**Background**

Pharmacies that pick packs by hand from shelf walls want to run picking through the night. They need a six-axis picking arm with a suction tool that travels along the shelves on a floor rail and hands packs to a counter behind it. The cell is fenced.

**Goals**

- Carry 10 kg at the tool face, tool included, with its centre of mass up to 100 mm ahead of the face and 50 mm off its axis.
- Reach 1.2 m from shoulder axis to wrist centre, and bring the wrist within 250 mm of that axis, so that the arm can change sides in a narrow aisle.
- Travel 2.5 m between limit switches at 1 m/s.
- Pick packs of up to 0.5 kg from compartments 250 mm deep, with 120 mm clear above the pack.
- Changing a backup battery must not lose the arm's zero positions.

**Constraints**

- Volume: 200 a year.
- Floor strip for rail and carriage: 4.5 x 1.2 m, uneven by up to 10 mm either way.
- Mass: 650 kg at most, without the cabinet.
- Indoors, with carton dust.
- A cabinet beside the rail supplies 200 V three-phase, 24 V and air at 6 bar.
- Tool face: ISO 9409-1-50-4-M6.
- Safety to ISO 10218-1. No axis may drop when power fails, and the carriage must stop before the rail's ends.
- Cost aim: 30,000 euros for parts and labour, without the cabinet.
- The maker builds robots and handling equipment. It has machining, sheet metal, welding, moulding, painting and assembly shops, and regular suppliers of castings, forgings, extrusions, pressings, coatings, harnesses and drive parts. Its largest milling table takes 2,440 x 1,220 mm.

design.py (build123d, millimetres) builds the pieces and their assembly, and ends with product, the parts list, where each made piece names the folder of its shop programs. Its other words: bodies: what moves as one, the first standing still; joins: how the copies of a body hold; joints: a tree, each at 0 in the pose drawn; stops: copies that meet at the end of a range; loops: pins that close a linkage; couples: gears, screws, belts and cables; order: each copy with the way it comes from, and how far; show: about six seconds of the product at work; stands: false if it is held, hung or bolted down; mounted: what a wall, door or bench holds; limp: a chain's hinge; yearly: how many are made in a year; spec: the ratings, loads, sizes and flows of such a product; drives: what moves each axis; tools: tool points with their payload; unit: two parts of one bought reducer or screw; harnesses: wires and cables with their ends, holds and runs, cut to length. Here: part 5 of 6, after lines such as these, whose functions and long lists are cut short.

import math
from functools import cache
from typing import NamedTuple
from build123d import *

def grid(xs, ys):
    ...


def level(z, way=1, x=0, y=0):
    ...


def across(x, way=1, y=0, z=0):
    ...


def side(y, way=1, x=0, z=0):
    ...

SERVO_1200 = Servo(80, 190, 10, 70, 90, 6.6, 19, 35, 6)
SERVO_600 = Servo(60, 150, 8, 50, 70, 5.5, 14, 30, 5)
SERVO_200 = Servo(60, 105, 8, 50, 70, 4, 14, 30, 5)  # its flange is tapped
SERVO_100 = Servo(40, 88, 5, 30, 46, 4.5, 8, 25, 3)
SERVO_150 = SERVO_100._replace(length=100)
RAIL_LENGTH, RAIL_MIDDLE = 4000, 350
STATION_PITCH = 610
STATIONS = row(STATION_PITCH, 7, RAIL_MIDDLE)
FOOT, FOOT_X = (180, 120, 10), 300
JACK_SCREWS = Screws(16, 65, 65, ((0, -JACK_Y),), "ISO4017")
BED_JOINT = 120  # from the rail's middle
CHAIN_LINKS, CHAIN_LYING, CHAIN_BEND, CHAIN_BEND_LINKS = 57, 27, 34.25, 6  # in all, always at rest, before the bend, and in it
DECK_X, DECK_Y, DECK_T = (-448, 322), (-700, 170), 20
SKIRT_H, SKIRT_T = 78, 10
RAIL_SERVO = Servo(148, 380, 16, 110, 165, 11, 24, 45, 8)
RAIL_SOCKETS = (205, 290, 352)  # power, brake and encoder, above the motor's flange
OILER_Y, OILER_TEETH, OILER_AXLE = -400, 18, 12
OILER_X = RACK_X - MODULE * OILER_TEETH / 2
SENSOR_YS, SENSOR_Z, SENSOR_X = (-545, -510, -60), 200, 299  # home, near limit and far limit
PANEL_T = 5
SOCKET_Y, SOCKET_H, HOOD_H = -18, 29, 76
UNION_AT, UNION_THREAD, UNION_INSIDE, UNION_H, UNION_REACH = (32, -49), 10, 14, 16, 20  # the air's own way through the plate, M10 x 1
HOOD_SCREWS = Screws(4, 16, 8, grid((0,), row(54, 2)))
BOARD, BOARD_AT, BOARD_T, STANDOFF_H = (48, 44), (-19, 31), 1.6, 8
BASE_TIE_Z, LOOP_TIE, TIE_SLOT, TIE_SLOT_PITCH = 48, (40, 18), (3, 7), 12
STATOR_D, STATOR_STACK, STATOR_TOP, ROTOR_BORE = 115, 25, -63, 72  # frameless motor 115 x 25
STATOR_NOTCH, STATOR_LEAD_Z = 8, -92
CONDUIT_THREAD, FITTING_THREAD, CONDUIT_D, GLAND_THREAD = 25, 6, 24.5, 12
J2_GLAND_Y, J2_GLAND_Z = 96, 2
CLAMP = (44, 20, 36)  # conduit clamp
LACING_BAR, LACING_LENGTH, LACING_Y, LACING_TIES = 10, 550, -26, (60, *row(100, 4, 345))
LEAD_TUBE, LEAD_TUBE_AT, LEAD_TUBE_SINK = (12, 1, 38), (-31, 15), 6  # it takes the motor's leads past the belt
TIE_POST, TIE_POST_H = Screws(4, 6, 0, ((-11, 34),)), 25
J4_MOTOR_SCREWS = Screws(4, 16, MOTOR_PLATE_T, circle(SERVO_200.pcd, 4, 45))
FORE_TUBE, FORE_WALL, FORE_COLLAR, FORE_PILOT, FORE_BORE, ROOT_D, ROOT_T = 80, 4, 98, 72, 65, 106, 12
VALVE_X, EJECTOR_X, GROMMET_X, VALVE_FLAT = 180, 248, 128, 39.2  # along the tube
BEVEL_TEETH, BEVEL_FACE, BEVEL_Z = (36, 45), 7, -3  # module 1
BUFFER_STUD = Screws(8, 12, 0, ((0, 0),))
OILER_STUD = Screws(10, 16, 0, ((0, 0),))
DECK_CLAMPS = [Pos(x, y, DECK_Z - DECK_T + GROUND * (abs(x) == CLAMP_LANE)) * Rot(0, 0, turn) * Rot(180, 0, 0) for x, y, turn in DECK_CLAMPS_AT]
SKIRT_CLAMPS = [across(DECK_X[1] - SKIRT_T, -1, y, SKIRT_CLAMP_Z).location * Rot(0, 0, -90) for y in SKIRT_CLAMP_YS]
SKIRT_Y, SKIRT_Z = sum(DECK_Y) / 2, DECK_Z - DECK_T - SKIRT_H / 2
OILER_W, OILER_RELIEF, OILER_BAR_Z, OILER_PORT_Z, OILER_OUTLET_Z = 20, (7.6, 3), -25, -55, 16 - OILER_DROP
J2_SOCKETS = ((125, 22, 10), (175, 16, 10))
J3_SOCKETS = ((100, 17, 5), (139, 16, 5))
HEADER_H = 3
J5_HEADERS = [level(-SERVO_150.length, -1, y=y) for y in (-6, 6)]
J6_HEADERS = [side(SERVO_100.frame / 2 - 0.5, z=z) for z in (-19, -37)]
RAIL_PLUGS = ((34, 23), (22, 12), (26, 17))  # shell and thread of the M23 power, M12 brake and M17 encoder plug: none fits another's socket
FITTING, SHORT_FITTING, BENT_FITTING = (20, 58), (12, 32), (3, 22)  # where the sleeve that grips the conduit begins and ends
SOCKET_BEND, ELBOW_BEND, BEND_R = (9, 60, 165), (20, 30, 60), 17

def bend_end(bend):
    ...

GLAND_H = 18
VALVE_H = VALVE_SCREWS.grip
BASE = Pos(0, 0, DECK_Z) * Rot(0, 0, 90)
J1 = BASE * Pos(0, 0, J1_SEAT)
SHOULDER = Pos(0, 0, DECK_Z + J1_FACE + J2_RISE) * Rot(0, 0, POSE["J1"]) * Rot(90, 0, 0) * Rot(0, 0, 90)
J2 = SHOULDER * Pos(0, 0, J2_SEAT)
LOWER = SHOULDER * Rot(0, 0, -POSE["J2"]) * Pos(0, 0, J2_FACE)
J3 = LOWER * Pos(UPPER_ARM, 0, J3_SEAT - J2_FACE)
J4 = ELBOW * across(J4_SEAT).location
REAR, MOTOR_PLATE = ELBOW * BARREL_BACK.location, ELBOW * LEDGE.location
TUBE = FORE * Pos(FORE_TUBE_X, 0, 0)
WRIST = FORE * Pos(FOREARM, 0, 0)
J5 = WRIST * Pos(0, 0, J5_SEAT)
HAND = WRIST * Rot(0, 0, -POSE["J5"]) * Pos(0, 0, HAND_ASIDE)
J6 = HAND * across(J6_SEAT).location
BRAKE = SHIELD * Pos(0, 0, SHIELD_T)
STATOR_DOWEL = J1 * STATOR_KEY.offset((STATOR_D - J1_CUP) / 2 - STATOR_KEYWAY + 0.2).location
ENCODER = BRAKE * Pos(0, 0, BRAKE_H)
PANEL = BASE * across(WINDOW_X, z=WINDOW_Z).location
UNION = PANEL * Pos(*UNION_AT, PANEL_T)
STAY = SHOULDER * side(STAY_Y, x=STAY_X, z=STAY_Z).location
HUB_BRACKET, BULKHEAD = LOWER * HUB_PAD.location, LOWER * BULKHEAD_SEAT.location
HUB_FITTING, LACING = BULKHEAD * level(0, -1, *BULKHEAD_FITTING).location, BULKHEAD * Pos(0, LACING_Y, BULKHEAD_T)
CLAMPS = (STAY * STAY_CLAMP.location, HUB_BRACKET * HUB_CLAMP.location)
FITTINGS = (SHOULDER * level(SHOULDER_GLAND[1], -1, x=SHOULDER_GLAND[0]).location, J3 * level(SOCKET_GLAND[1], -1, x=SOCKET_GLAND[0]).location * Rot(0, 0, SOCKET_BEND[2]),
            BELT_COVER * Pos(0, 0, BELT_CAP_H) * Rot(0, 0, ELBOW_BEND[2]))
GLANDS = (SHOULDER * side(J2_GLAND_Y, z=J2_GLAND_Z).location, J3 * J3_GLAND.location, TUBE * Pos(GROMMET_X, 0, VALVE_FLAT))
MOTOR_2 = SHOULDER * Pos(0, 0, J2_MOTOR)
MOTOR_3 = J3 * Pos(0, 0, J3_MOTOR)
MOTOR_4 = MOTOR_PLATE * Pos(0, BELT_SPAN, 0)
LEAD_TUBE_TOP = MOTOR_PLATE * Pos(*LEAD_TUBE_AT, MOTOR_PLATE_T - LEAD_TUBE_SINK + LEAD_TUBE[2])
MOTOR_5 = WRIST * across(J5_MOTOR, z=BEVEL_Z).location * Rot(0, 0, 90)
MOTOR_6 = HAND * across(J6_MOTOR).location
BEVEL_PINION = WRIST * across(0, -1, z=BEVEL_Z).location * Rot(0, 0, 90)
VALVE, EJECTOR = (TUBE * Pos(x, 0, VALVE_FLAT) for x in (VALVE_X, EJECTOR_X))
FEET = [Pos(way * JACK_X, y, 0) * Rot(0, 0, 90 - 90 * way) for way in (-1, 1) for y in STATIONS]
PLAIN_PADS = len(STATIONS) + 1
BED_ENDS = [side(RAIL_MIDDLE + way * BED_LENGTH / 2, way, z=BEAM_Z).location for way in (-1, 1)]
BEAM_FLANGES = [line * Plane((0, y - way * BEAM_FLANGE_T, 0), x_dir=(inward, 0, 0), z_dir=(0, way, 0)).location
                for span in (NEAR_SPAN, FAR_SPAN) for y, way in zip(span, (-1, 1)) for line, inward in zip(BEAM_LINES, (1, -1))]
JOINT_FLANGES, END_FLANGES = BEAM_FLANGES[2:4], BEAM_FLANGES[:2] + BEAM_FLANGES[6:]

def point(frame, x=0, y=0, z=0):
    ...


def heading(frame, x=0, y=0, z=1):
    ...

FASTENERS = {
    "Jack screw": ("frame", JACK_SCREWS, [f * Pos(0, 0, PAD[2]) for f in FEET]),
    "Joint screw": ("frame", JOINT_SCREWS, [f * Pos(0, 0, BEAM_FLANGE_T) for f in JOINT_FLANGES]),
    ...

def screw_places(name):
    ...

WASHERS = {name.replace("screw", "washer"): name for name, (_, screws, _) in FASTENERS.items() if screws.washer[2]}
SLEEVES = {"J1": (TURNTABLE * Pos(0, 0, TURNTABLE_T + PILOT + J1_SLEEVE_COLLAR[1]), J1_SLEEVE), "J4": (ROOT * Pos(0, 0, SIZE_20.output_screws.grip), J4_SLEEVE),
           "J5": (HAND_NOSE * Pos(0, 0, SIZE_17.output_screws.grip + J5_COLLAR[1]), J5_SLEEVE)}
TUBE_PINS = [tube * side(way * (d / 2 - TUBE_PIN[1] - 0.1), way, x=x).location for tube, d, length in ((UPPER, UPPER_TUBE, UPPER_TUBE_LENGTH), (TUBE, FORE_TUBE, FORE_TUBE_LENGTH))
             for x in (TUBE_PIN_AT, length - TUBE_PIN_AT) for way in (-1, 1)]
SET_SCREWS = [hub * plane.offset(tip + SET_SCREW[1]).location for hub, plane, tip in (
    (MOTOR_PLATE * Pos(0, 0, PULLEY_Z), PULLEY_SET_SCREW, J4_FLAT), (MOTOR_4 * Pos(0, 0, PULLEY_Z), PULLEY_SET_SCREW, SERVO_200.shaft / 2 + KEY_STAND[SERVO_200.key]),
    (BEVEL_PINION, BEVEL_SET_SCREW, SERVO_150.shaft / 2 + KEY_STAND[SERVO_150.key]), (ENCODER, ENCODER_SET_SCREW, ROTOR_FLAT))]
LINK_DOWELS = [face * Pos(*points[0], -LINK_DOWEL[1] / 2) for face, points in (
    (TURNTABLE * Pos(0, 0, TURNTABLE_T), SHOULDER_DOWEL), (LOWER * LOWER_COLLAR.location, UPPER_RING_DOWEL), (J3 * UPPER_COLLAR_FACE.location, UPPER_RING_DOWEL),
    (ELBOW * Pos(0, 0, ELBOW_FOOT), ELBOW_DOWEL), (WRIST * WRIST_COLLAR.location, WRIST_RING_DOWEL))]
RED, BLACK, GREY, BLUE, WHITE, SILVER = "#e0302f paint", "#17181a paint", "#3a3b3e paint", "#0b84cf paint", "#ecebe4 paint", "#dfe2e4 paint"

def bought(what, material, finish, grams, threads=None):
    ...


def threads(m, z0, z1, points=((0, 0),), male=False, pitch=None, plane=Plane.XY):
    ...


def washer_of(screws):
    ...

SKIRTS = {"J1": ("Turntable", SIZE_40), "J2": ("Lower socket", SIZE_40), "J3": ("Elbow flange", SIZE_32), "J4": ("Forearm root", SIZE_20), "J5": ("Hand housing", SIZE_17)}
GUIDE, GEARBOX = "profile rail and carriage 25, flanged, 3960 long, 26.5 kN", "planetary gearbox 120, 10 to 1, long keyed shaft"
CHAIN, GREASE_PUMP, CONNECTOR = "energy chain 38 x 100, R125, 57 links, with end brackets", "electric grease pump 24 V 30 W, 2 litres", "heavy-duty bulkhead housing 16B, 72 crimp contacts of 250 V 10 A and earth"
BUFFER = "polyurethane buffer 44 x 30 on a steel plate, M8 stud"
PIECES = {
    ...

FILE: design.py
    "Gearbox input": bought(GEARBOX, "alloy steel", "bright steel", 400),
    "Power plug": bought("angled motor plug M23, 4 poles, 20 A", "aluminium", "#2e2f2c paint", 110, threads(RAIL_PLUGS[0][1], 0, -6, male=True, pitch=1)),
    "Brake plug": bought("angled power plug M12, T-coded, 2 poles used, 12 A", "aluminium", "#2e2f2c paint", 45, threads(RAIL_PLUGS[1][1], 0, -6, male=True, pitch=1)),
    "Signal plug": bought("angled encoder plug M17, 7 poles, 5 A", "aluminium", "#2e2f2c paint", 60, threads(RAIL_PLUGS[2][1], 0, -6, male=True, pitch=1)),
    "Buffer": bought(BUFFER, "rubber", "black rubber", 45), "Buffer plate": bought(BUFFER, "steel", "zinc steel", 35, threads(8, 0, -BUFFER_STUD.length, male=True)),
    "Battery case": bought("in-line battery case for an encoder cable, with its 3.6 V cell", "ABS", "black plastic", 45),
    **{name: bought(CHAIN, "PA6", "#47484a plastic", 100) for name in ("Energy chain link", "Fixed chain end", "Moving chain end")},
    "Pump body": bought(GREASE_PUMP, "aluminium", "aluminium", 2200), "Pump reservoir": bought(GREASE_PUMP, "PC", "clear", 350),
    "Pump lid": bought(GREASE_PUMP, "aluminium", WHITE, 500), "Pump motor": bought(GREASE_PUMP, "steel", "#62686c paint", 1100),
    "Grease manifold": bought("progressive grease distributor, 5 outlets", "steel", "zinc steel", 400),
    "Line clamp": bought("tube clamp for three 4 mm lines, M4", "PA6", "black plastic", 1.5), "Hose clip": bought("nylon P-clip 6 mm, 10 wide, M4, black", "PA6", "black plastic", 0.65),
    "IO box": bought("M8 distribution box, 4 ports of 4 poles, two isolated supply groups, 24 V 4 A", "PA6", "black plastic", 90),
    "Proximity sensor": bought("inductive proximity sensor M12, 4 mm, 24 V PNP, normally closed", "brass", "nickel", 30, threads(12, 0, 40, male=True, pitch=1)),
    "Base socket": bought(CONNECTOR, "aluminium", "#8b8f92 paint", 120, threads(4, SOCKET_H, SOCKET_H - 10, HOOD_SCREWS.points)), "Contact insert": bought(CONNECTOR, "PC", "grey plastic", 70),
    "Hood": bought("heavy-duty hood 16B, high, with two side entries and screw locking, 72 contacts and earth", "aluminium", "#8b8f92 paint", 380),
    "Air union": bought("push-in bulkhead elbow M10 x 1, swivelling, 6 to 4 mm", "brass", "nickel", 25, threads(UNION_THREAD, 0, -UNION_INSIDE, male=True, pitch=1)),
    "Tie post": bought("hexagon standoff M4 x 25, male", "brass", "nickel", 9, threads(TIE_POST.m, 0, -TIE_POST.length, male=True)),
    "Standoff": bought("hexagon standoff M3 x 8, male and female", "brass", "brass", 2, threads(3, 0, -6) + threads(3, -STANDOFF_H, -STANDOFF_H - 4, male=True)),
    "Cell": bought("lithium thionyl chloride cell ER14250, 3.6 V, with leads", "steel", "#1f63b5 plastic", 10),
    "Cell pad": bought("self-adhesive rubber pad 14 x 10 x 3", "rubber", "black rubber", 1),
    "Conduit fitting": bought("conduit fitting M25 x 1.5 with strain relief", "PA6", "black plastic", 30, threads(CONDUIT_THREAD, 0, -FITTING_THREAD, male=True, pitch=1.5)),
    **{name: bought(f"{bend[1]} degree conduit fitting M25 x 1.5 with swivel nut and strain relief", "PA6", "black plastic", 32, threads(CONDUIT_THREAD, 0, -FITTING_THREAD, male=True, pitch=1.5))
       for name, bend in (("Socket fitting", SOCKET_BEND), ("Elbow fitting", ELBOW_BEND))},
    "Hub fitting": bought("short conduit fitting M25 x 1.5, sealed", "PA6", "black plastic", 18, threads(CONDUIT_THREAD, 0, -FITTING_THREAD, male=True, pitch=1.5)),
    "Sleeve bearing": bought("flanged dry plain bearing 18 x 20 x 8", "acetal (POM)", "black plastic", 1),
    "Lead bush": bought("tube end bush for 12 x 1", "PA6", "black plastic", 1),
    **{f"{joint} end bush": bought(f"tube end bush for {size[0]} x {size[1]}", "PA6", "black plastic", 1) for joint, (_, size) in SLEEVES.items()},
    "Conduit clamp": bought("conduit clamp 24", "PA6", "black plastic", 20),
    "Gland": bought("cable gland M12 x 1.5", "PA6", "black plastic", 5, threads(GLAND_THREAD, 0, -5, male=True, pitch=1.5)),
    "Valve": bought("solenoid valve 3/2, 24 V 1 W, 4 mm ports", "aluminium", "#777b7e paint", 60),
    "Ejector": bought("vacuum ejector with filter and vacuum switch, 24 V", "PA6", "black plastic", 55),
    "Push fitting": bought("push-in fitting M5, 4 mm", "brass", "nickel", 5, threads(5, 0, -4, male=True)),
    "Suction cup": bought("bellows suction cup 26, M5 stud", "silicone", "#d9dde0 plastic", 8, threads(5, 0, -5, male=True)),
    "Hold-down screw": {"bought": "ROD M12x70"}, "Hold-down nut": {"bought": "ISO4032 M12"},
    "Joint nut": {"bought": "ISO4032 M12"}, "End plate nut": {"bought": "ISO4032 M12"}, "Joint dowel": {"bought": "ISO2338 8x24"},
    "Back nut": {"bought": "ISO4032 M12"}, "Cover nut": {"bought": "ISO4032 M5"}, "Drive washer": {"bought": "ISO7089 M10"},
    "Jack nut": {"bought": "ISO4032 M16"}, "Sensor nut": {"bought": "ISO4035 M12x1"}, "Chain end nut": {"bought": "ISO4032 M5"}, "Set screw": {"bought": "ISO4026 M4x6"},
    "Pedestal dowel": {"bought": "ISO2338 8x24"}, "Tool dowel": {"bought": "ISO2338 6x12"}, "Tube pin": {"bought": "ISO2338 4x8"},
    "Link dowel": {"bought": "ISO2338 4x12"}, "Stator dowel": {"bought": "ISO2338 4x12"}, "Access plug": {"bought": "ISO4026 M8x8"},
    **{name: {"bought": f"{screws.kind} M{screws.m}x{screws.length}"} for name, (_, screws, _) in FASTENERS.items()},
    **{name: washer_of(FASTENERS[screw][1]) for name, screw in WASHERS.items()},
}
PIECES["Rail motor"]["threads"] = [thread for z, (_, d) in zip(RAIL_SOCKETS, RAIL_PLUGS) for thread in threads(d, 0, -6, pitch=1, plane=side(RAIL_SERVO.frame / 2 + 8, z=-z))]
PIECES["J4 motor"]["threads"] = threads(J4_MOTOR_SCREWS.m, 0, -SERVO_200.flange, J4_MOTOR_SCREWS.points)
PIECES["Cell clamp"]["flexible"] = True
PIECES["Foot plate"]["threads"] = threads(JACK_SCREWS.m, FOOT[2], 0, JACK_SCREWS.points)
PIECES["Right skirt"]["threads"] = threads(12, SKIRT_T, 0, grid(SENSOR_YS, (SENSOR_Z,)), pitch=1, plane=level(0, x=-SKIRT_Y, y=-SKIRT_Z))
PIECES["Forearm tube"]["threads"] = threads(GLAND_THREAD, VALVE_FLAT, VALVE_FLAT - FORE_WALL, ((GROMMET_X, 0),), pitch=1.5)
PIECES["Connector plate"]["threads"] = threads(UNION_THREAD, PANEL_T, 0, (UNION_AT,), pitch=1)
PIECES["Deck"]["threads"] = threads(OILER_STUD.m, -DECK_T, 0, ((OILER_X, OILER_Y),))
PIECES["Oiler axle"]["threads"] = threads(OILER_STUD.m, OILER_RELIEF[1], OILER_STUD.length, male=True)
COUNTS = {"Cross tube": len(STATIONS), "Cover support": len(STATIONS), "Foot plate": len(FEET), "Gusset": len(FEET), "Jack nut": len(FEET), "Back nut": len(FEET), "Floor pad": PLAIN_PADS,
          "Hold-down screw": len(FEET), "Hold-down nut": len(FEET), "Buffer plate": 4,
          "Near beam": 2, "Far beam": 2, "Near guide seat": 2, "Far guide seat": 2, "Beam flange": len(BEAM_FLANGES), "Joint dowel": len(JOINT_FLANGES),
          "Joint nut": len(screw_places("Joint screw")), "End plate nut": len(screw_places("End plate screw")),
          "Trough pad": len(FEET) - PLAIN_PADS, "Energy chain link": CHAIN_LINKS, "Rack": 4, "Guide block": 4, "Riser": 4, "Buffer": 4, "Standoff": 4, "Chain end nut": 2, "Proximity sensor": 3, "Sensor nut": 3,
          "Guide rail": 2, "Tread cover": 2, "Chain trough": 2, "Limit flag": 2, "Tie post": 2, "Pedestal dowel": 2, "Cell": 2, "Cell clamp": 2, "Cell pad": 2, "Upper ring": 2,
          "Cover nut": len(screw_places("Cover screw")), "Drive washer": 4, "Line clamp": len(DECK_CLAMPS + SKIRT_CLAMPS), **{f"{joint} end bush": 2 for joint in SLEEVES},
          **{name: len(screws.points) * len(faces) for name, (_, screws, faces) in FASTENERS.items()}}
COUNTS |= {name: COUNTS[screw] for name, screw in WASHERS.items()}


def copies(*names):
    """All copies of these pieces; a name with its number stands for that copy."""
    return [copy for name in names for copy in ([f"{name}-{k + 1}" for k in range(COUNTS.get(name, 1))] if name in PIECES else [name])]


BODIES = {
    "frame": copies("Near beam"),
    "carriage": copies("Deck", "Guide block", "Riser", "Buffer", "Left skirt", "Right skirt", "Drive plate", "Drive washer", "Pinion guard", "Gearbox nose", "Gearbox ring", "Gearbox adapter", "Rail motor",
                       "Buffer plate", "Pinion quill", "Pinion bearing outer ring", "Battery case", "Line clamp", "Hose clip", "Brake plug",
                       "Power plug", "Signal plug", "Oiler axle", "Oiler washer", "Pump body", "Pump reservoir", "Pump lid", "Pump motor", "Grease manifold", "Tow bracket",
                       "Moving chain end", "Cable guard", "IO box", "Proximity sensor", "Sensor nut", "Pedestal", "Pedestal dowel", "Connector plate", "Base socket", "Contact insert", "Hood",
                       "Battery board", "Standoff", "Cell", "Cell clamp", "Cell pad", "Tie bar", "J1 housing", "J1 reducer", "J1 seal", "J1 stator", "J1 end shield",
                       "J1 bearing outer ring", "Wave washer", "Stator dowel", "J1 brake", "J1 encoder", "Air union"),
    "pinion": copies("Pinion", "Pinion washer", "Gearbox shaft", "Pinion bearing inner ring"),
    "rail rotor": copies("Rail motor shaft", "Gearbox input"),
    "oiler": copies("Felt pinion"),
    "J1 rotor": copies("J1 wave generator", "J1 rotor shaft", "J1 rotor", "J1 bearing inner ring", "J1 brake disc", "J1 encoder disc", "Set screw-4"),
    "shoulder": copies("Shoulder", "J1 reducer output", "Turntable", "J1 wear sleeve", "J1 sleeve", "J1 end bush", "J2 reducer", "J2 seal", "J2 motor", "Conduit stay", "Conduit clamp-1", "Conduit fitting-1", "Gland-1",
                       "Link dowel-1"),
    "J2 rotor": copies("J2 wave generator", "J2 hub", "J2 motor shaft"),
    "upper arm": copies("Upper tube", "J2 reducer output", "Lower socket", "J2 wear sleeve", "Hub bracket", "Conduit clamp-2", "Upper ring", "Tube pin-1", "Tube pin-2", "Tube pin-3", "Tube pin-4",
                        "Upper socket", "J3 reducer", "J3 seal", "J3 motor", "Socket fitting-1", "Gland-2", "J2 pressure ring", "Link dowel-2", "Link dowel-3",
                        "Hub bulkhead", "Hub fitting", "Lacing bar", "Bar steady"),
    "J3 rotor": copies("J3 wave generator", "J3 hub", "J3 motor shaft"),
    "elbow": copies("Elbow housing", "J3 reducer output", "Elbow flange", "J3 wear sleeve", "J4 reducer", "J4 seal", "Motor plate", "J4 bearing outer ring", "J4 motor", "Belt",
                    "Belt cover", "Elbow fitting-1", "Sleeve plate", "Sleeve bearing", "Lead tube", "Lead bush", "Tie post", "Access plug", "Link dowel-4"),
    "J4 input": copies("J4 wave generator", "J4 shaft", "J4 bearing inner ring", "Shaft pulley", "Set screw-1"),
    "J4 rotor": copies("J4 motor shaft", "Motor pulley", "Set screw-2"),
    "forearm": copies("Forearm tube", "J4 reducer output", "Forearm root", "J4 wear sleeve", "J4 sleeve", "J4 end bush", "Tube pin-5", "Tube pin-6", "Tube pin-7", "Tube pin-8", "Valve", "Ejector", "Gland-3",
                      "Wrist ring", "Wrist housing", "Wrist cap", "J5 reducer", "J5 seal", "J5 motor", "Seal carrier", "Gear seal", "Grease nipple", "Link dowel-5"),
    "J5 input": copies("J5 wave generator", "Bevel gear", "Gear shim"),
    "J5 rotor": copies("J5 motor shaft", "Bevel pinion", "Pinion shim", "Set screw-3"),
    "hand": copies("Hand housing", "J5 reducer output", "J5 wear sleeve", "J5 sleeve", "J5 end bush", "J5 pressure ring", "Hand cap", "Hand lid", "J6 reducer", "J6 seal", "J6 motor"),
    "J6 rotor": copies("J6 wave generator", "J6 hub", "J6 motor shaft"),
    "tool": copies("Tool flange", "J6 reducer output", "Tool dowel", "Wand", "Push fitting", "Suction cup"),
    **{f"chain link {k + 1}": [f"Energy chain link-{k + 1}"] for k in range(CHAIN_LYING, CHAIN_LINKS)},
}
for screw_name, (body, _, _) in FASTENERS.items():
    BODIES[body] += copies(screw_name)
for washer_name, screw_name in WASHERS.items():
    BODIES[FASTENERS[screw_name][0]] += copies(washer_name)

STATION_SECTIONS = ["Near" if y < RAIL_MIDDLE + BED_JOINT else "Far" for y in STATIONS]
BEAMS = [f"{section_} beam-{k}" for k in (1, 2) for section_ in STATION_SECTIONS]
NUT_STATIONS = {nut: round((place.position.Y - STATIONS[0]) / STATION_PITCH) for nut, place in zip(copies("Cover nut"), screw_places("Cover screw"))}
FLANGED_BEAMS = 2 * copies("Near beam") + 2 * copies("Far beam")
JOINS = [  # the welds are MAG fillets; seals, end bushes and m6 dowels are sold oversize and drawn at the size of their bore
    *[[tube, beam, "weld"] for tube, beam in zip(2 * copies("Cross tube"), BEAMS)],
    *[[piece, beam, "weld"] for name in ("Foot plate", "Gusset") for piece, beam in zip(copies(name), BEAMS)],
    *[[flange, beam, "weld"] for flange, beam in zip(copies("Beam flange"), FLANGED_BEAMS)],
    *[[f"{section_} {bar}-{k}", f"{section_} beam-{k}", "weld"] for section_ in ("Near", "Far") for bar, k in (("rack seat", 1), ("guide seat", 1), ("guide seat", 2))],  # stitched on both sides
    *[[gusset_, foot, "weld"] for gusset_, foot in zip(copies("Gusset"), copies("Foot plate"))],
    *[[support, tube, "weld"] for support, tube in zip(copies("Cover support"), copies("Cross tube"))],
    *[[nut, f"Cover support-{k + 1}", "weld"] for nut, k in NUT_STATIONS.items()],
    ["Left skirt-1", "Deck-1", "weld"], ["Right skirt-1", "Deck-1", "weld"],
    *[[f"J{k + 1} seal-1", housing, "press"] for k, housing in enumerate(copies("J1 housing", "Shoulder", "Upper socket", "Elbow housing", "Wrist housing", "Hand housing"))],
    ["J1 stator-1", "J1 housing-1", "glue"], ["J1 rotor-1", "J1 rotor shaft-1", "glue"], ["Stator dowel-1", "J1 housing-1", "press"],
    *[[f"{joint} wear sleeve-1", f"{link}-1", "press"] for joint, (link, _) in SKIRTS.items()],
    ["J1 bearing inner ring-1", "J1 rotor shaft-1", "press"], ["J4 bearing inner ring-1", "J4 shaft-1", "press"],
    *[[f"Link dowel-{k + 1}", piece, "press"] for k, piece in enumerate(copies("Turntable", "Lower socket", "Upper ring-2", "Elbow flange", "Wrist ring"))],
    ["Seal carrier-1", "Wrist housing-1", "press"], ["Gear seal-1", "Seal carrier-1", "press"], ["Sleeve bearing-1", "Sleeve plate-1", "press"],
    ["Lead tube-1", "Motor plate-1", "glue"], ["Lead bush-1", "Lead tube-1", "press"], ["Bar steady-1", "Upper ring-2", "press"],
    *[[bush, f"{joint} sleeve-1", "press"] for joint in SLEEVES for bush in copies(f"{joint} end bush")],
    ["J1 sleeve-1", "Turntable-1", "glue"], ["J4 sleeve-1", "Forearm root-1", "glue"], ["J5 sleeve-1", "Hand housing-1", "glue"],
    ["Upper ring-1", "Upper tube-1", "glue"], ["Upper ring-2", "Upper tube-1", "glue"], ["Forearm root-1", "Forearm tube-1", "glue"], ["Wrist ring-1", "Forearm tube-1", "glue"],
    *[[f"Tube pin-{2 * k + n}", ring, "press"] for k, ring in enumerate(copies("Upper ring", "Forearm root", "Wrist ring")) for n in (1, 2)],
    ["Joint dowel-1", "Beam flange-5", "press"], ["Joint dowel-2", "Beam flange-6", "press"],
    *[[rubber, plate, "glue"] for rubber, plate in zip(copies("Buffer"), copies("Buffer plate"))],
    ["Pinion quill-1", "Drive plate-1", "press"], ["Pinion bearing inner ring-1", "Gearbox shaft-1", "press"],
    ["Pedestal dowel-1", "Deck-1", "press"], ["Pedestal dowel-2", "Deck-1", "press"], ["Tool dowel-1", "Tool flange-1", "press"],
    ["Cell-1", "Cell clamp-1", "clamp"], ["Cell-2", "Cell clamp-2", "clamp"], ["Cell pad-1", "Cell clamp-1", "glue"], ["Cell pad-2", "Cell clamp-2", "glue"],
]

# ---------------------------------------------------------------- order of assembly

ABOVE, RIGHT, FAR = Location(), across(0).location, side(0).location


def put(names, frame=None, travel=0):
    """A step: these pieces come along the frame's z, from below it if the travel is negative."""
    step = {"put": copies(*names.split(", "))}
    return {**step, "from": heading(frame, z=travel), "travel": abs(travel)} if travel else step


def group(name, frame, travel, *steps):
    return [{"group": name, "steps": list(steps)}, put("@" + name, frame, travel)]


def fasten(name, first=0, last=None):
    places = screw_places(name)[first:last]
    return {"put": copies(name)[first:last], "from": heading(places[0]), "travel": FASTENERS[name][1].length + 2}


def on_washers(name):
    return [put(name.replace("screw", "washer"), screw_places(name)[0], 10), fasten(name)]


def round_tube(name, first, last):
    """The screws of a collar, two at a time."""
    return [fasten(name, k, k + 2) for k in range(first, last, 2)]


def unit_of(joint):
    return put(f"{joint} reducer, {joint} reducer output, {joint} wave generator")


def bushes(joint):
    return [put(f"{joint} end bush-{k + 1}", SLEEVES[joint][0], travel) for k, travel in enumerate((8, -8))]


def pins(*numbers):
    return [put(f"Tube pin-{k}", TUBE_PINS[k - 1], 12) for k in numbers]


def bed_section(name):
    """It is welded and milled as one, and set over its studs."""
    def own(piece):
        return ", ".join(copy for copy, section_ in zip(copies(piece), 2 * STATION_SECTIONS) if section_ == name)

    flanges = [flange for flange, beam in zip(copies("Beam flange"), FLANGED_BEAMS) if beam.startswith(name)]
    nuts = [nut for nut, k in NUT_STATIONS.items() if STATION_SECTIONS[k] == name]
    return group(f"{name.lower()} section", ABOVE, 120, put(f"{name} beam-1"), put(own("Cross tube"), RIGHT, 50), put(f"{name} beam-2", RIGHT, 50),
                 put(", ".join(flanges[:2]), FAR, -20), put(", ".join(flanges[2:]), FAR, 20), put(f"{name} guide seat", ABOVE, 20), put(f"{name} rack seat", ABOVE, 20),
                 put(own("Foot plate"), ABOVE, -20), put(own("Gusset"), ABOVE, 10), put(own("Cover support"), ABOVE, 60), put(", ".join(nuts), ABOVE, -10),
                 put(own("Jack nut"), ABOVE, 30), put(own("Jack screw"), ABOVE, JACK_SCREWS.length + 2))


def bed_end(k):
    """An end plate with its four screws and their nuts."""
    first, last = 4 * k, 4 * k + 4
    return [put(f"End plate-{k + 1}", BED_ENDS[k], 30), fasten("End plate screw", first, last), put(", ".join(copies("End plate nut")[first:last]), BED_ENDS[k], -20)]


ORDER = [
    put("Floor pad, Trough pad"), put("Hold-down screw", ABOVE, 15), put("Back nut", ABOVE, 50), *bed_section("Near"), *bed_section("Far"),
    fasten("Joint screw"), put("Joint nut", JOINT_FLANGES[0], -20), put("Joint dowel", FAR, 40),
    put("Hold-down nut", ABOVE, 30), *on_washers("Bed earth screw"), put("Chain trough", ABOVE, 50), fasten("Trough screw"), put("Limit flag", RIGHT, 20), fasten("Flag screw"),
    put("Guide rail", ABOVE, 100), fasten("Guide screw"), put("Rack-1, Rack-3", ABOVE, 100), put("Rack-2, Rack-4", ABOVE, 100), fasten("Rack screw"),
    put("Guide block", FAR, -1850), *bed_end(0), *bed_end(1),
    put("Riser", ABOVE, 80), fasten("Block screw"), put("Buffer-1, Buffer plate-1, Buffer-3, Buffer plate-3", FAR, -20), put("Buffer-2, Buffer plate-2, Buffer-4, Buffer plate-4", FAR, 20),
    put("Tread cover", ABOVE, 60), fasten("Cover screw"),
    *group("deck", ABOVE, 120, put("Deck"), put("Left skirt, Right skirt", ABOVE, -20), put("Pedestal dowel", ABOVE, 20), put("Oiler axle", ABOVE, -20),
           put("Felt pinion", ABOVE, -25), put("Oiler washer", ABOVE, -10), fasten("Oiler screw"), put("Pinion guard", ABOVE, -120), fasten("Pinion guard screw"),
           put("Proximity sensor", RIGHT, 30), put("Sensor nut", RIGHT, 30),
           put("Line clamp", ABOVE, -60), fasten("Line clamp screw", 0, len(DECK_CLAMPS)), fasten("Line clamp screw", len(DECK_CLAMPS))),
    fasten("Deck screw"), *on_washers("Deck earth screw"),
    *group("rail drive", ABOVE, 150, put("Gearbox nose, Gearbox ring, Gearbox adapter, Gearbox shaft, Gearbox input"),
           *group("quill", ABOVE, -140, put("Drive plate"), put("Pinion quill", ABOVE, 100)), fasten("Gearbox screw"),
           put("Pinion bearing outer ring, Pinion bearing inner ring", ABOVE, -60), put("Pinion", ABOVE, -45), put("Pinion washer", ABOVE, -10), fasten("Pinion screw")),
    put("Drive washer", ABOVE, 10), fasten("Drive plate screw"), put("Rail motor, Rail motor shaft", ABOVE, 60), fasten("Rail motor screw"),
    put("Tie bar", ABOVE, 20), fasten("Tie bar screw"), put("Pedestal", ABOVE, 80), *on_washers("Pedestal screw"),
    *group("J1 drive", J1, 200, put("J1 housing"), put("J1 stator", J1, -50), put("Stator dowel", STATOR_DOWEL, 15),
           *group("J1 gear", J1, 210, unit_of("J1"), put("J1 rotor shaft", J1, -10), fasten("J1 input screw"), put("J1 rotor", J1, -120)), fasten("J1 flange screw"),
           put("J1 bearing outer ring, J1 bearing inner ring", J1, -80), *group("end shield", J1, -95, put("J1 end shield"), put("Wave washer", J1, 30)), fasten("Shield screw"),
           put("J1 brake, J1 brake disc", J1, -65), fasten("Brake screw"), put("J1 encoder, J1 encoder disc", J1, -35), fasten("Encoder screw"), put("Set screw-4", SET_SCREWS[3], 10)),
    fasten("J1 housing screw"), put("J1 seal", J1, 15),
    *group("turntable", J1, 225, put("Turntable"), put("J1 wear sleeve", J1, -15), put("J1 sleeve", J1, 235), *bushes("J1"), put("Link dowel-1", ABOVE, 10)), fasten("J1 output screw"),
    put("Shoulder", ABOVE, 20), *on_washers("Shoulder screw"), put("Gland-1", GLANDS[0], 10), put("Conduit fitting-1", FITTINGS[0], 10),
    put("Conduit stay", STAY, 20), fasten("Stay screw"), put("Conduit clamp-1", STAY, 20), fasten("Stay clamp screw"),
    *group("connector plate", PANEL, 100, put("Connector plate"), put("Air union", PANEL, 20), put("Base socket, Contact insert", PANEL, 15), fasten("Socket screw"),
           put("Standoff", PANEL, -10), put("Battery board", PANEL, -10), fasten("Board screw"), put("Cell clamp", PANEL, -20), fasten("Cell clamp screw"),
           put("Cell pad", PANEL, -20), put("Cell", PANEL, -20)), fasten("Panel screw"),
    *group("J2 drive", J2, 100, unit_of("J2"), put("J2 hub", J2, -20), fasten("J2 input screw")), fasten("J2 flange screw"), put("J2 seal", J2, 15),
    put("J2 motor, J2 motor shaft", J2, -70), fasten("J2 motor screw"),
    *group("lower socket", J2, 30, put("Lower socket"), put("J2 wear sleeve", J2, -15)), put("J2 pressure ring", J2, 90), fasten("J2 output screw"),
    *group("bulkhead", BULKHEAD, 50, put("Hub bulkhead"), put("Hub fitting", HUB_FITTING, 10), put("Lacing bar", BULKHEAD, 10), fasten("Lacing bar screw"),
           *on_washers("Hub earth screw")),  # it is wired in front of the collar, on the conduit drawn out through the neck
    fasten("Bulkhead screw"), put("Link dowel-2", LINK_DOWELS[1], 10),
    *group("upper tube", LOWER * RIGHT, LACING_LENGTH + 10, put("Upper tube"), put("Upper ring-1", LOWER * RIGHT, -35), put("Upper ring-2", LOWER * RIGHT, 35), *pins(1, 2, 3, 4)),
    *round_tube("Upper ring screw", 0, 12), put("Bar steady", BULKHEAD, 25), put("Link dowel-3", LINK_DOWELS[2], -10), put("Upper socket", LOWER * RIGHT, 20), *round_tube("Upper ring screw", 12, 24),
    put("Gland-2", GLANDS[1], 10), put("Socket fitting-1", FITTINGS[1], 10),
    *group("hub clamp", J2, 100, put("Hub bracket"), put("Conduit clamp-2", CLAMPS[1], 10), fasten("Hub clamp screw")), fasten("Hub bracket screw"),
    *group("J3 drive", J3, 95, unit_of("J3"), put("J3 hub", J3, -20), fasten("J3 input screw")), fasten("J3 flange screw"), put("J3 seal", J3, 20),
    put("J3 motor, J3 motor shaft", J3, -70), fasten("J3 motor screw"),
    *group("elbow flange", J3, 20, put("Elbow flange"), put("J3 wear sleeve", J3, -15)), fasten("J3 output screw"), put("Link dowel-4", J3, 10),
    put("Elbow housing", J3, 20), *on_washers("Elbow screw"),
    *group("J4 drive", J4, 270, unit_of("J4"), put("J4 shaft", J4, -10), fasten("J4 input screw")), fasten("J4 flange screw"), put("J4 seal", J4, 15),
    *group("J4 motor", REAR, 150, put("Motor plate"), put("Lead tube", REAR, 10), put("Lead bush", REAR, 10), put("Tie post-2", REAR, -10),
           put("J4 motor, J4 motor shaft", REAR, -35), fasten("J4 motor screw"), put("Motor pulley", REAR, 25), put("Set screw-2", SET_SCREWS[1], 15)),
    fasten("Motor plate screw"), put("J4 bearing outer ring, J4 bearing inner ring", REAR, 35), put("Shaft pulley", REAR, 30), put("Set screw-1", SET_SCREWS[0], 50),
    put("Access plug", SET_SCREWS[0], 12), {"put": ["Belt-1"], "in_place": "wound"},  # hooked over the motor's pulley, then slid onto the other
    *group("forearm root", J4, 275, put("Forearm root"), put("J4 wear sleeve", J4, -15), put("J4 sleeve", J4, -20), *bushes("J4")), fasten("J4 output screw"),
    *group("sleeve plate", REAR, 20, put("Sleeve plate"), put("Sleeve bearing", REAR, 10), put("Tie post-1", REAR, 10)), fasten("Sleeve plate screw"), *on_washers("Elbow earth screw"),
    put("Forearm tube", J4, 35), put("Wrist ring", J4, 35), *pins(5, 6, 7, 8), put("Link dowel-5", J4, 10),
    put("Valve, Ejector", TUBE, 20), fasten("Valve screw"), put("Gland-3", GLANDS[2], 10),
    *group("wrist", J4, 115, put("Wrist housing"), put("Grease nipple", J5, -20), fasten("Vent screw"),
           put("J5 motor, J5 motor shaft", BEVEL_PINION, 45), fasten("J5 motor screw"), *on_washers("Wrist earth screw"),
           {"group": "bevel pinion", "steps": [put("Bevel pinion"), put("Pinion shim", BEVEL_PINION, 20)]},
           {"put": ["@bevel pinion"], "path": [[14 * v for v in heading(WRIST, 1, 0, 0)], [100 * v for v in heading(WRIST)]]}, put("Set screw-3", SET_SCREWS[2], 10),
           *group("seal carrier", J5, -35, put("Seal carrier"), put("Gear seal", J5, -15)),
           *group("J5 drive", J5, 70, unit_of("J5"), put("Gear shim", J5, -10), put("Bevel gear", J5, -10), fasten("J5 input screw")), fasten("J5 flange screw"), put("J5 seal", J5, 15)),
    *round_tube("Wrist ring screw", 0, 8),
    *group("hand", J5, 20, put("Hand housing"), put("J5 wear sleeve", J5, -15)), put("J5 pressure ring", J5, 90), fasten("J5 output screw"),
    *group("J5 sleeve", J5, 195, put("J5 sleeve"), bushes("J5")[0]), bushes("J5")[1],  # its bearing holds the sleeve true while the bond sets
    *group("J6 drive", J6, 70, unit_of("J6"), put("J6 hub", J6, -15), fasten("J6 input screw")), fasten("J6 flange screw"), put("J6 seal", J6, 15),
    *on_washers("Hand earth screw"), *group("J6 motor", J6, -120, put("J6 motor, J6 motor shaft")),  # its leads are tied on while it still stands 45 out of the housing
    fasten("J6 motor screw"), *group("tool flange", J6, 15, put("Tool flange"), put("Tool dowel", J6, 10)), fasten("J6 output screw"),
    *group("belt cover", REAR, 35, put("Belt cover"), put("Elbow fitting-1", REAR, 10)), fasten("Belt cover screw"),
    put("Wrist cap", J5, -10), fasten("Wrist cap screw"), put("Hand cap", J5, 10), fasten("Hand cap screw"), put("Hand lid", J6, -10), fasten("Hand lid screw"),
    put("Wand", J6, 15), fasten("Wand screw"), put("Push fitting", J6, -10), put("Suction cup", J6, 10),
    put("Pump body, Pump reservoir, Pump lid, Pump motor", ABOVE, 30), fasten("Pump screw"), put("Grease manifold", ABOVE, 30), fasten("Manifold screw"),
    put("Hose clip", ABOVE, 10), fasten("Hose clip screw"), put("Tow bracket", ABOVE, 30), fasten("Tow screw"), put("IO box", RIGHT, 20), fasten("IO box screw"),
    put("Energy chain link, Fixed chain end, Moving chain end", ABOVE, 60), put("Chain end nut", RIGHT, 150), fasten("Fixed end screw"), fasten("Moving end screw"),
    put("Hood", PANEL, 20), fasten("Hood screw"), put("Power plug, Brake plug, Signal plug, Battery case", FAR, -15), put("Cable guard", RIGHT, 30), fasten("Guard screw"),
]

# ---------------------------------------------------------------- wiring
# The cabinet is left out; the supply cables are open where they leave the chain's fixed end. The cabinet gives:
#   200 V three-phase from seven servo drives, each to its own motor: rail 9 A (Rail power), J1 4.5, J2 6, J3 3.5, J4 1.6, J5 1.4, J6 0.9 A (Arm power)
#   24 V from each drive's brake output to its brake, fused with 2 A for the rail (Rail brake) and 1 A for each axis of the arm (Arm power)
#   5 V 0.15 A and a serial pair from each drive to its encoder, the pair twisted and screened all the way (Rail encoder, Arm signal)
#   24 V from the I/O board, fused with 1 A to valve and vacuum switch (Arm signal), and with 0.5 A to the three rail sensors (I/O)
#   24 V through a relay to the grease pump, with a 2 A fuse, a return core and a supply group in the I/O box of its own (I/O)
#   earth to bed and deck (Bed earth, Earth), to each motor, and by a bonding wire to earth screws in upper arm, elbow, wrist and hand (Arm power)
#   air at 6 bar to the valve (Air)
# Its stop buttons and gate switch open a two-channel safety relay, which takes the torque off all drives and drops the brakes.
# The rail sensors are normally closed: the rail drive runs only while both limits give 24 V, so a flag, a broken core or a lost supply stops it.
# The battery board in the pedestal keeps the arm's encoders counting on 3.6 V, over two wires of its own to each; the rail's encoder has a cell in its cable.
# The cable ties in the arm are of ETFE, which bears the motors' heat.

X, Y, Z = (1, 0, 0), (0, 1, 0), (0, 0, 1)


def back(way):
    return [-v for v in way]


def end(on, by, frame, at=(0, 0, 0), out=Z, **more):
    return {"on": f"{on}-1" if on in PIECES else on, "by": by, "at": point(frame, *at), "out": heading(frame, *out), **more}


def hold(frame, at, along=Z, **by):
    return {**by, "at": point(frame, *at), "along": heading(frame, *along)}


def way(frame, *points):
    return [point(frame, *p) for p in points]


def run(*via, **cover):
    """A run with the cut length of each of its stretches."""
    stops = [stop for stop in via if isinstance(stop, str)]
    lengths = {a: CUT_LENGTHS.get(f"{a} to {b}", 0) for a, b in zip(stops, stops[1:])}
    return {"via": [item for stop in via for item in ([stop, lengths[stop]] if stop in stops[:-1] else [stop])], **cover}


def hose(kind, d, start, stop):
    return {"kind": kind, "d": d, "from": start, "to": stop}


CUT_LENGTHS = {
    "winding to plug": 110, "coil to plug": 55, "base to base fork": 65, "loop tie to base tie": 59, "base fork to loop tie": 270, "air port to base fork": 80,
    "board to base fork": 70, "J1 power to loop tie": 145, "J1 brake to loop tie": 125, "J1 encoder to loop tie": 165, "base tie to J2 gland": 500,
    "J2 gland to J2 power": 230, "J2 gland to J2 encoder": 310, "base tie to shoulder fitting": 440, "shoulder fitting to stay clamp": 320, "stay clamp to hub clamp": 550,
    "hub clamp to hub fitting": 104, "hub fitting to hub tie": 90, "hub tie to hub power": 65, "hub tie to hub encoders": 65, "hub tie to hub signal": 70,
    "hub tie to hub air": 75, "hub fitting to hub earth": 95, "hub power to bar tie 1": 65, "hub encoders to bar tie 1": 65, "hub signal to bar tie 1": 70,
    "hub air to bar tie 1": 75, "hub earth to earth tie": 108, "earth tie to bar tie 1": 105, "bar tie 1 to bar tie 2": 101, "bar tie 2 to bar tie 3": 101,
    "bar tie 3 to bar tie 4": 101, "bar tie 4 to J3 gland": 155, "J3 gland to J3 power": 170, "J3 gland to J3 encoder": 225, "bar tie 4 to socket fitting": 325,
    "socket fitting to elbow fitting": 780, "elbow fitting to elbow fork": 88, "elbow fork to J4 power pair": 45, "elbow fork to J4 encoder pair": 40,
    "elbow fork to wrist power": 65, "elbow fork to wrist signal": 70, "elbow fork to wrist air": 85, "elbow fitting to elbow earth": 110, "J4 power to motor tie": 65,
    "J4 encoder to motor tie": 85, "motor tie to J4 fork": 53, "J4 fork to J4 power pair": 50, "J4 fork to J4 encoder pair": 55, "wrist power to elbow tie": 50,
    "wrist signal to elbow tie": 58, "wrist air to elbow tie": 69, "wrist bond to elbow tie": 105, "hand bond to elbow tie": 115, "elbow tie to tool gland": 505,
    "tool gland to valve": 85, "tool gland to switch": 190, "tool gland to valve inlet": 105, "elbow tie to J5 tie": 665, "J5 tie to wrist tie": 50,
    "J5 tie to J5 power": 190, "J5 tie to J5 encoder": 195, "J5 tie to wrist earth": 125, "wrist tie to hand tie": 276, "hand tie to J6 power": 70,
    "hand tie to J6 encoder": 60, "hand tie to hand earth": 52, "Cell A to board": 30, "Cell B to board": 32, "valve outlet to ejector inlet": 110,
    "ejector to wand root": 710, "wand root to wand tip": 165, "wand tip to cup": 150, "cabinet to fixed end": 150, "fixed end to moving end": 3815,
    "moving end to Earth": 195, "cabinet to bed": 145, "moving end to Arm power": 1300, "moving end to Arm signal": 1375, "moving end to mount": 455, "mount to Air": 950,
    "moving end to Rail power": 1080, "moving end to Rail brake": 1220, "moving end to Rail encoder": 1050, "case to plug": 121, "moving end to IO": 305,
    "box to Pump": 395, "box to Home": 265, "box to Near limit": 200, "box to Far limit": 295, "pump to distributor": 82, "distributor to clamp 1c": 475,
    "clamp 1c to clamp 2c": 137, "clamp 2c to clamp 3c": 100, "clamp 3c to clamp 4c": 100, "clamp 4c to clamp 5c": 100, "clamp 5c to clamp 6c": 100,
    "clamp 6c to clamp 7c": 105, "clamp 7c to Left near block": 201, "distributor to clamp 1b": 495, "clamp 1b to clamp 2b": 146, "clamp 2b to clamp 3b": 100,
    "clamp 3b to clamp 4b": 100, "clamp 4b to clamp 5b": 100, "clamp 5b to clamp 6b": 100, "clamp 6b to Felt pinion": 160, "distributor to clamp 1a": 525,
    "clamp 1a to clamp 2a": 156, "clamp 2a to clamp 3a": 100, "clamp 3a to clamp 4a": 100, "clamp 4a to clamp 5a": 100, "clamp 5a to clamp 6a": 100,
    "clamp 6a to clamp 8b": 115, "clamp 8b to clamp 9b": 130, "clamp 9b to Left far block": 210, "distributor to clamp 10b": 515, "clamp 10b to Right near block": 270,
    "distributor to clamp 10c": 555, "clamp 10c to clamp 11c": 120, "clamp 11c to clamp 12c": 120, "clamp 12c to clamp 13c": 120, "clamp 13c to Right far block": 210,
}


class Core(NamedTuple):
    """One conductor of the arm. In an encoder's screened pair, wire is only its colour."""
    net: str
    terminal: str
    wire: str
    amps: float


class EncoderLead(NamedTuple):
    """Only the data pair is screened, and the supply runs loose beside it, so that all is thin enough for the joints' twist."""
    pair: str
    d: float
    supply: str


# J1 twists 640 degrees a metre over the 283 from the base tie to its sleeve's top; the trunk's pairs bear 820, and the bonding wire 750.
# J5 twists 1110 a metre in its sleeve; the tails' miniature pairs (two cores 0.5 across, served screen) bear 1280, and the hand's bonding wire 1330.
TRUNK = EncoderLead("2x0.14 screened twisted pair robot cable, FEP", 2.2, "AWG22")
TAIL = EncoderLead("2x0.05 screened twisted pair robot cable, FEP", 1.4, "AWG26")
BOND_WIRE, HAND_BOND_WIRE = "AWG14", "AWG20"
PHASES = {"J1": ("AWG18", 4.5), "J2": ("AWG18", 6), "J3": ("AWG20", 3.5), "J4": ("AWG24", 1.6), "J5": ("AWG24", 1.4), "J6": ("AWG24", 0.9)}
POWER_CORES = (("U", "red"), ("V", "white"), ("W", "black"), ("PE", "green-yellow"))
BRAKE_CORES = (("BRAKE+", "orange"), ("BRAKE-", "grey"))
ENCODER_CORES = (("5V", "red"), ("0V", "black"), ("SD+", "blue"), ("SD-", "violet"), ("SCREEN", "screen"))
BATTERY_CORES = (("VBAT", "pink"), ("BAT_0V", "brown"))
SENSOR_CORES = (("+24V", "1", "brown"), ("0V", "3", "blue"))
ARM_CORES = [  # in the order of the base socket's pins
    *[Core(f"{axis}_{net}", f"{axis} power.{k + 1}", f"{size} {colour} PTFE 600 V", amps * (net != "PE")) for axis, (size, amps) in PHASES.items() for k, (net, colour) in enumerate(POWER_CORES)],
    *[Core(f"{axis}_{net}", f"J1 brake.{k + 1}" if axis == "J1" else f"{axis} power.{k + 5}", f"AWG24 {colour} PTFE 600 V", 0.4) for axis in PHASES for k, (net, colour) in enumerate(BRAKE_CORES)],
    *[Core(f"{axis}_{net}", f"{axis} encoder.{k + 1}", f"{TRUNK.supply} {colour} PTFE 600 V" if net.endswith("V") else colour, 0.15 * (net != "SCREEN"))
      for axis in PHASES for k, (net, colour) in enumerate(ENCODER_CORES)],
    *[Core(net, terminal, f"AWG26 {colour} PTFE 600 V", 0.05) for net, terminal, colour in (
        ("VALVE+", "valve.1", "red"), ("VALVE-", "valve.2", "black"), ("+24V", "switch.1", "brown"), ("VACUUM", "switch.2", "black"), ("0V", "switch.3", "blue"))],
]
BOARD_CORES = [Core(net, f"{axis} encoder.{len(ENCODER_CORES) + k + 1}", f"AWG26 {colour} PTFE 600 V", 0.01) for k, (net, colour) in enumerate(BATTERY_CORES) for axis in PHASES]
SOURCES = {core: f"{plug}.{k + 1}" for plug, cores in (("base", ARM_CORES), ("board", BOARD_CORES)) for k, core in enumerate(cores)}
POWER_PINS, EARTH_PIN = len(PHASES) * (len(POWER_CORES) + len(BRAKE_CORES)), "PE"
# The harness parts behind the hub's bulkhead and under the belt cover. Each pair: its plug, its place, and the terminals that it serves
PAIR_Z = sum(LACING_TIES[:2]) / 2
HUB_PAIRS = {"hub power": ("Micro-Fit 2x12", (0, -15, PAIR_Z), ("J3 power", "J4 power", "J5 power", "J6 power")), "hub encoders": ("Micro-Fit 2x7", (0, -3, PAIR_Z), ("J3 encoder", "J4 encoder")),
             "hub signal": ("Micro-Fit 2x10", (0, 9, PAIR_Z), ("J5 encoder", "J6 encoder", "valve", "switch")), "hub air": ("fitting", (20, -3, PAIR_Z), ())}
J4_PAIRS = {"J4 power pair": ("Micro-Fit 2x3", (0, 50, 11), ("J4 power",)), "J4 encoder pair": ("Micro-Fit 2x4", (0, 50, 24), ("J4 encoder",))}
WRIST_PAIRS = {"wrist power": ("Micro-Fit 2x6", (0, 70, 24), ("J5 power", "J6 power")), "wrist signal": ("Micro-Fit 2x10", (0, 76, 11), ("J5 encoder", "J6 encoder", "valve", "switch")),
               "wrist air": ("fitting", (0, 88, 24), ())}
THREADED = {"fitted_in_place": True}
AIR_HOSE, GREASE_LINE = "blue PU hose 4x2.5", "black PA hose 4x2"
CONDUIT = "conduit 18"


def pair_pin(pairs, core):
    """The pin at which a core passes one of these plug pairs, if it does."""
    for name, (_, _, terminals) in pairs.items():
        if core.terminal.startswith(terminals):
            return f"{name}.{[c for c in SOURCES if c.terminal.startswith(terminals)].index(core) + 1}"


def conductors(before, after, lead, air=(), bonds=()):
    """The wires and cables of a harness from the pairs before, or from the base, to the pairs after and to the terminals on the way."""
    wires, cables = [["PE", start, stop, f"{size} green-yellow PTFE 600 V", 0] for start, stop, size in bonds], {}
    for core, source in SOURCES.items():
        start, stop = pair_pin(before, core) if before else source, pair_pin(after, core) or core.terminal
        if start and core.wire.startswith("AWG"):
            wires.append([core.net, start, stop, core.wire.replace(TRUNK.supply, lead.supply), core.amps])
        elif start:
            (first, first_pin), (last, last_pin) = start.split("."), stop.split(".")
            cables.setdefault(core.net[:2], {**hose(lead.pair, lead.d, first, last), "cores": []})["cores"].append([core.net, first_pin, last_pin, core.wire, core.amps])
    return {"wires": wires, "cables": [*cables.values(), *([hose(AIR_HOSE, 4, *air)] if air else [])]}


def pair_plugs(pairs, frame, body, mate, out, pins=Y):
    return {name: {"by": plug, "mates": f"{mate}.{name}", "at": point(frame, *at), "out": heading(frame, *out), "row": heading(frame, *pins), "body": body, **THREADED}
            for name, (plug, at, _) in pairs.items()}


def earth_ring(screw, out, k=0):
    """A ring terminal under copy k of an earth screw."""
    _, screws, (face,) = FASTENERS[screw]
    return end(f"{screw}-{k + 1}", f"ring M{screws.m}", face, (*screws.points[k], 0), out, row=heading(face))


def round_plugs(axis, frame, motor, sockets):
    return {f"{axis} {name}": end(f"{axis} motor", plug, frame, (0, motor.frame / 2 + height, -depth), Y, after=f"{axis} motor screw-1", **THREADED)
            for (name, plug), (depth, _, height) in zip((("power", "M17 7"), ("encoder", "M12 8")), sockets)}


def header_plugs(axis, frame, headers, **step):
    return {f"{axis} {name}": end(f"{axis} motor", plug, frame * place.location, (0, 0, HEADER_H), row=heading(frame * place.location, *X), **THREADED, **step)
            for (name, plug), place in zip((("power", "Micro-Fit 2x3"), ("encoder", "JST GH 7")), headers)}


def stator_plug(mate, out):
    return {"by": "Mini-Fit 2x2", "mates": mate, "at": point(BASE, 48, 52, 128), "out": out, "body": "carriage", **THREADED}


def brake_plug(mate, out):
    return {"by": "Micro-Fit 2x1", "mates": mate, "at": point(BASE, 66, 30, 112), "out": out, "body": "carriage", **THREADED}


def lacing_tie(k, **step):
    return hold(BULKHEAD, (0, LACING_Y + LACING_BAR / 2 + 5.6, LACING_TIES[k]), tie="Lacing bar-1", **step)


STATOR_LEADS = {
    "name": "J1 stator", "after": "J1 stator-1",
    "ends": {"winding": end("J1 stator", "lead", J1, (STATOR_D / 2 - 3, 0, STATOR_LEAD_Z), X, pitch=1.2), "plug": stator_plug("Arm.J1 power", Z)},
    "runs": [run("winding", *way(BASE, (79, 8, 186), (64, 44, 172)), "plug", cover="sleeve")],
    "wires": [[net, f"winding.{k + 1}", f"plug.{k + 1}", *wire] for k, (net, _, *wire) in enumerate(ARM_CORES[:len(POWER_CORES)])],
}
BRAKE_LEADS = {
    "name": "J1 brake", "after": "Brake screw-1",
    "ends": {"coil": end("J1 brake", "lead", BRAKE, (55, 0, 20), X), "plug": brake_plug("Arm.J1 brake", Z)},
    "runs": [run("coil", *way(BASE, (68, 12, 142)), "plug", cover="twisted")],
    "wires": [[core.net, f"coil.{core.terminal[-1]}", f"plug.{core.terminal[-1]}", core.wire, core.amps] for core in ARM_CORES if core.terminal.startswith("J1 brake")],
}
# The arm's harness is tied to its bar before the pedestal goes over it, and drawn up through J1 while the shoulder is still open.
# Its service loop lets the connector plate come 200 out of the pedestal, with all plugs made.
ARM = {
    "name": "Arm", "after": "Stay clamp screw-1",
    "ends": {
        "base": end("Connector plate", "heavy-duty 72", PANEL, (0, SOCKET_Y, PANEL_T - 8), back(Z), drawn="Contact insert-1", amps=10, mm2=2.5, **THREADED),
        "air port": end("Air union", "fitting", UNION, (0, 0, -UNION_INSIDE), back(Z)),
        "board": {"board": "Battery board-1", "ref": "J1"},
        "J1 power": stator_plug("J1 stator.plug", back(Z)),
        "J1 brake": brake_plug("J1 brake.plug", back(Z)),
        "J1 encoder": end("J1 encoder", "JST PA 7", ENCODER, (40, 0, 14), X),
        **round_plugs("J2", MOTOR_2, SERVO_1200, J2_SOCKETS), **pair_plugs(HUB_PAIRS, BULKHEAD, "upper arm", "Upper arm", back(Z), X),
        "hub earth": {**earth_ring("Hub earth screw", Y), "after": "Hub earth screw-1"},
    },
    "holds": {
        "base fork": hold(BASE, (40, -10, 80), (2, 1, 0)),
        "loop tie": hold(BASE, (LOOP_TIE[0], -2.5, LOOP_TIE[1]), X, tie="Tie bar-1", after="Tie bar screw-1"),
        "base tie": hold(BASE, (0, 0, BASE_TIE_Z), tie="Tie bar-1", after="Tie bar screw-1"),
        "J2 gland": hold(GLANDS[0], (0, 0, GLAND_H / 2), by="Gland-1"),
        "shoulder fitting": hold(FITTINGS[0], (0, 0, sum(FITTING) / 2), by="Conduit fitting-1"),
        "stay clamp": hold(CLAMPS[0], (0, 0, CLAMP[2] / 2), Y, by="Conduit clamp-1"),
        "hub clamp": hold(CLAMPS[1], (0, 0, CLAMP[2] / 2), Y, by="Conduit clamp-2", after="Hub bracket screw-1"),
        "hub fitting": hold(HUB_FITTING, (0, 0, sum(SHORT_FITTING) / 2), by="Hub fitting-1", after="Hub earth screw-1"),
        "hub tie": lacing_tie(0, after="Bulkhead screw-1"),
    },
    "runs": [
        run("base", "base fork"), run("loop tie", *way(BASE, (10, 0, 26)), "base tie"),
        run("base fork", *way(BASE, (8, -32, 76), (-20, -52, 54), (-8, -68, 24), (30, -64, 14), (62, -36, 14), (62, -8, 17)), "loop tie", cover="ties"),
        run("air port", *way(BASE, (70, 22, 60)), "base fork"), run("board", *way(BASE, (68, -14, 110), (56, -4, 88)), "base fork"),
        run("J1 power", *way(BASE, (44, 46, 92), (26, 8, 70), (20, -2, 42)), "loop tie", cover="twisted"),
        run("J1 brake", *way(BASE, (58, 28, 86), (30, 8, 68), (24, -2, 42)), "loop tie", cover="twisted"),
        run("J1 encoder", *way(BASE, (60, 8, 116), (50, 20, 98), (24, 8, 78), (17, -2, 45)), "loop tie"),
        run("base tie", *way(BASE, (0, -6, 104), (0, -7, 200), (0, -7, 330)), *way(SHOULDER, (-80, 40, 0), (-25, 62, 0), (0, 80, J2_GLAND_Z)), "J2 gland"),
        run("J2 gland", *way(SHOULDER, (-10, 135, -25), (-45, 135, -90), (-15, 132, -145)), "J2 power", cover="sleeve"),
        run("J2 gland", *way(SHOULDER, (-14, 140, -25), (-60, 138, -150), (-15, 125, -200)), "J2 encoder", cover="sleeve"),
        run("base tie", *way(BASE, (0, 3, 104), (0, 4, 200), (0, 4, 325)), *way(SHOULDER, (-108, 0, -28)), "shoulder fitting"),
        run("shoulder fitting", *way(SHOULDER, (-100, 28, -205), (-96, 95, -195), (-102, 122, -130)), "stay clamp",
            *way(SHOULDER, (-104, 140, 52), (-130, 160, 150), (-120, 115, 255), (-57, 40, 255)), "hub clamp", "hub fitting", cover=CONDUIT),
        run("hub fitting", "hub tie"), *[run("hub tie", name) for name in HUB_PAIRS], run("hub fitting", *way(BULKHEAD, (-3, 10, 14), (-14, 22, 22), (-26, 14, 11)), "hub earth"),
    ],
    **conductors({}, HUB_PAIRS, TRUNK, ("air port", "hub air"), [(f"base.{EARTH_PIN}", "hub earth.1", BOND_WIRE)]),
}
BAR_TIES = {f"bar tie {k}": lacing_tie(k) for k in range(1, len(LACING_TIES))}
UPPER_HARNESS = {  # tied to the lacing bar before the tube goes over it, and led on while the upper socket is still open
    "name": "Upper arm", "after": "Bulkhead screw-1",
    "ends": {
        **pair_plugs(HUB_PAIRS, BULKHEAD, "upper arm", "Arm", Z, X), "hub earth": {**earth_ring("Hub earth screw", Y, 1), "after": "Hub earth screw-1"},
        **round_plugs("J3", MOTOR_3 * Rot(0, 0, 180), SERVO_600, J3_SOCKETS),
        **pair_plugs(J4_PAIRS, REAR, "elbow", "J4 motor", X), **pair_plugs(WRIST_PAIRS, REAR, "elbow", "Forearm", X),
        "elbow earth": {**earth_ring("Elbow earth screw", (1, 2, 0), 2), "after": "Elbow earth screw-1"},
    },
    "holds": {
        **BAR_TIES, "earth tie": hold(BULKHEAD, (LACING_BAR / 2 + 1.4, LACING_Y, PAIR_Z - 30), tie="Lacing bar-1"),
        "J3 gland": hold(GLANDS[1], (0, 0, GLAND_H / 2), by="Gland-2", after="Gland-2"),
        "socket fitting": hold(FITTINGS[1] * bend_end(SOCKET_BEND), (0, 0, sum(BENT_FITTING) / 2), by="Socket fitting-1", after="Socket fitting-1"),
        "elbow fitting": hold(FITTINGS[2] * bend_end(ELBOW_BEND), (0, 0, sum(BENT_FITTING) / 2), by="Elbow fitting-1", after="Belt cover screw-1"),
        "elbow fork": hold(REAR, (28, 20, 23), (1, 6, -1)),
    },
    "runs": [
        *[run(name, "bar tie 1") for name in HUB_PAIRS], run("hub earth", *way(BULKHEAD, (27, 10, 18), (22, -6, 48)), "earth tie", "bar tie 1"), run(*BAR_TIES),
        run("bar tie 4", *way(J3, (-104, -7, -38), (-66, -30, -42)), "J3 gland", cover="sleeve"),
        run("J3 gland", *way(J3, (-48, -112, -75), (-10, -112, -135)), "J3 power", cover="sleeve"),
        run("J3 gland", *way(J3, (-58, -112, -75), (-40, -108, -160), (-8, -98, -195)), "J3 encoder", cover="sleeve"),
        run("bar tie 4", *way(J3, (-104, 5, -38), (-55, 35, -42), (0, 50, -42), (42, 34, -38), (57, 6, -44), (57, 1, -82)), "socket fitting", cover="sleeve"),
        run("socket fitting", *way(J3, (60, -65, -210), (30, -5, -265), (0, 105, -250), (-5, 195, -175), (10, 250, -70), (30, 250, 15)), "elbow fitting", cover=CONDUIT),
        run("elbow fitting", *way(REAR, (0, 1, 64), (6, 4, 42)), "elbow fork"), *[run("elbow fork", name) for name in (*J4_PAIRS, *WRIST_PAIRS)], run("elbow fitting", *way(REAR, (0, -3, 64), (2, -3, 42), (20, -4, 22)), "elbow earth"),
    ],
    **conductors(HUB_PAIRS, {**J4_PAIRS, **WRIST_PAIRS}, TRUNK, ("hub air", "wrist air"), [("hub earth.1", "elbow earth.1", BOND_WIRE)]),
}
J4_LEADS = {
    "name": "J4 motor", "after": "J4 motor screw-1",
    "ends": {**pair_plugs(J4_PAIRS, REAR, "elbow", "Upper arm", back(X)),
             **{f"J4 {name}": end("J4 motor", "lead", MOTOR_4, (-16, -SERVO_200.frame / 2, z), back(Y), pitch=1.2) for name, z in (("power", -66), ("encoder", -84))}},
    "holds": {"motor tie": hold(MOTOR_PLATE, (-27.7, 18, -16), tie="Tie post-2"), "J4 fork": hold(LEAD_TUBE_TOP, (0, 0, -3))},
    "runs": [run("J4 power", "motor tie"), run("J4 encoder", "motor tie"), run("motor tie", point(MOTOR_PLATE, *LEAD_TUBE_AT, 4), "J4 fork", cover="sleeve"),
             *[run("J4 fork", name) for name in J4_PAIRS]],
    **conductors(J4_PAIRS, {}, TAIL),
}
FOREARM_HARNESS = {  # it is plugged to J5 on the bench, and drawn back through the tube as the wrist goes on
    "name": "Forearm", "after": "J6 output screw-1",
    "ends": {
        **pair_plugs(WRIST_PAIRS, REAR, "elbow", "Upper arm", back(X)),
        "wrist bond": earth_ring("Elbow earth screw", (-1, 2, 0)), "hand bond": earth_ring("Elbow earth screw", (-1, 1, 0), 1),
        "wrist earth": {**earth_ring("Wrist earth screw", Y), "after": "Wrist earth screw-1"}, "hand earth": earth_ring("Hand earth screw", (0, 1, 1)),
        **header_plugs("J5", MOTOR_5, J5_HEADERS, after="J5 motor-1"), **header_plugs("J6", MOTOR_6, J6_HEADERS),
        "valve": end("Valve", "JST PH 2", VALVE, (-25, -7.5, 20), back(Y), row=heading(VALVE, *X), **THREADED),
        "switch": end("Ejector", "JST PH 3", EJECTOR, (23, -11, VALVE_H), back(Y), row=heading(EJECTOR, *X), **THREADED),
        "valve inlet": end("Valve", "fitting", VALVE, (0, 0, VALVE_H + 8)),
    },
    "holds": {  # ties on both sides of J4 and J5 keep the twist from the plugs
        "elbow tie": hold(REAR, (-19, 31, 24), (-1, 3, 0), tie="Tie post-1"),
        "tool gland": hold(GLANDS[2], (0, 0, GLAND_H / 2), by="Gland-3"),
        "J5 tie": hold(WRIST, (-130, 0, BEVEL_Z - SERVO_150.frame / 2 - 3.6), X, tie="J5 motor-1", after="J5 motor-1"),
        "wrist tie": hold(WRIST, (-80, 0, BEVEL_Z - SERVO_150.frame / 2 - 2.8), X, tie="J5 motor-1", after="J5 motor-1"),
        "hand tie": hold(HAND, (-26, SERVO_100.frame / 2 + 2.6, 8), X, tie="J6 motor-1", after="J6 motor-1"),
    },
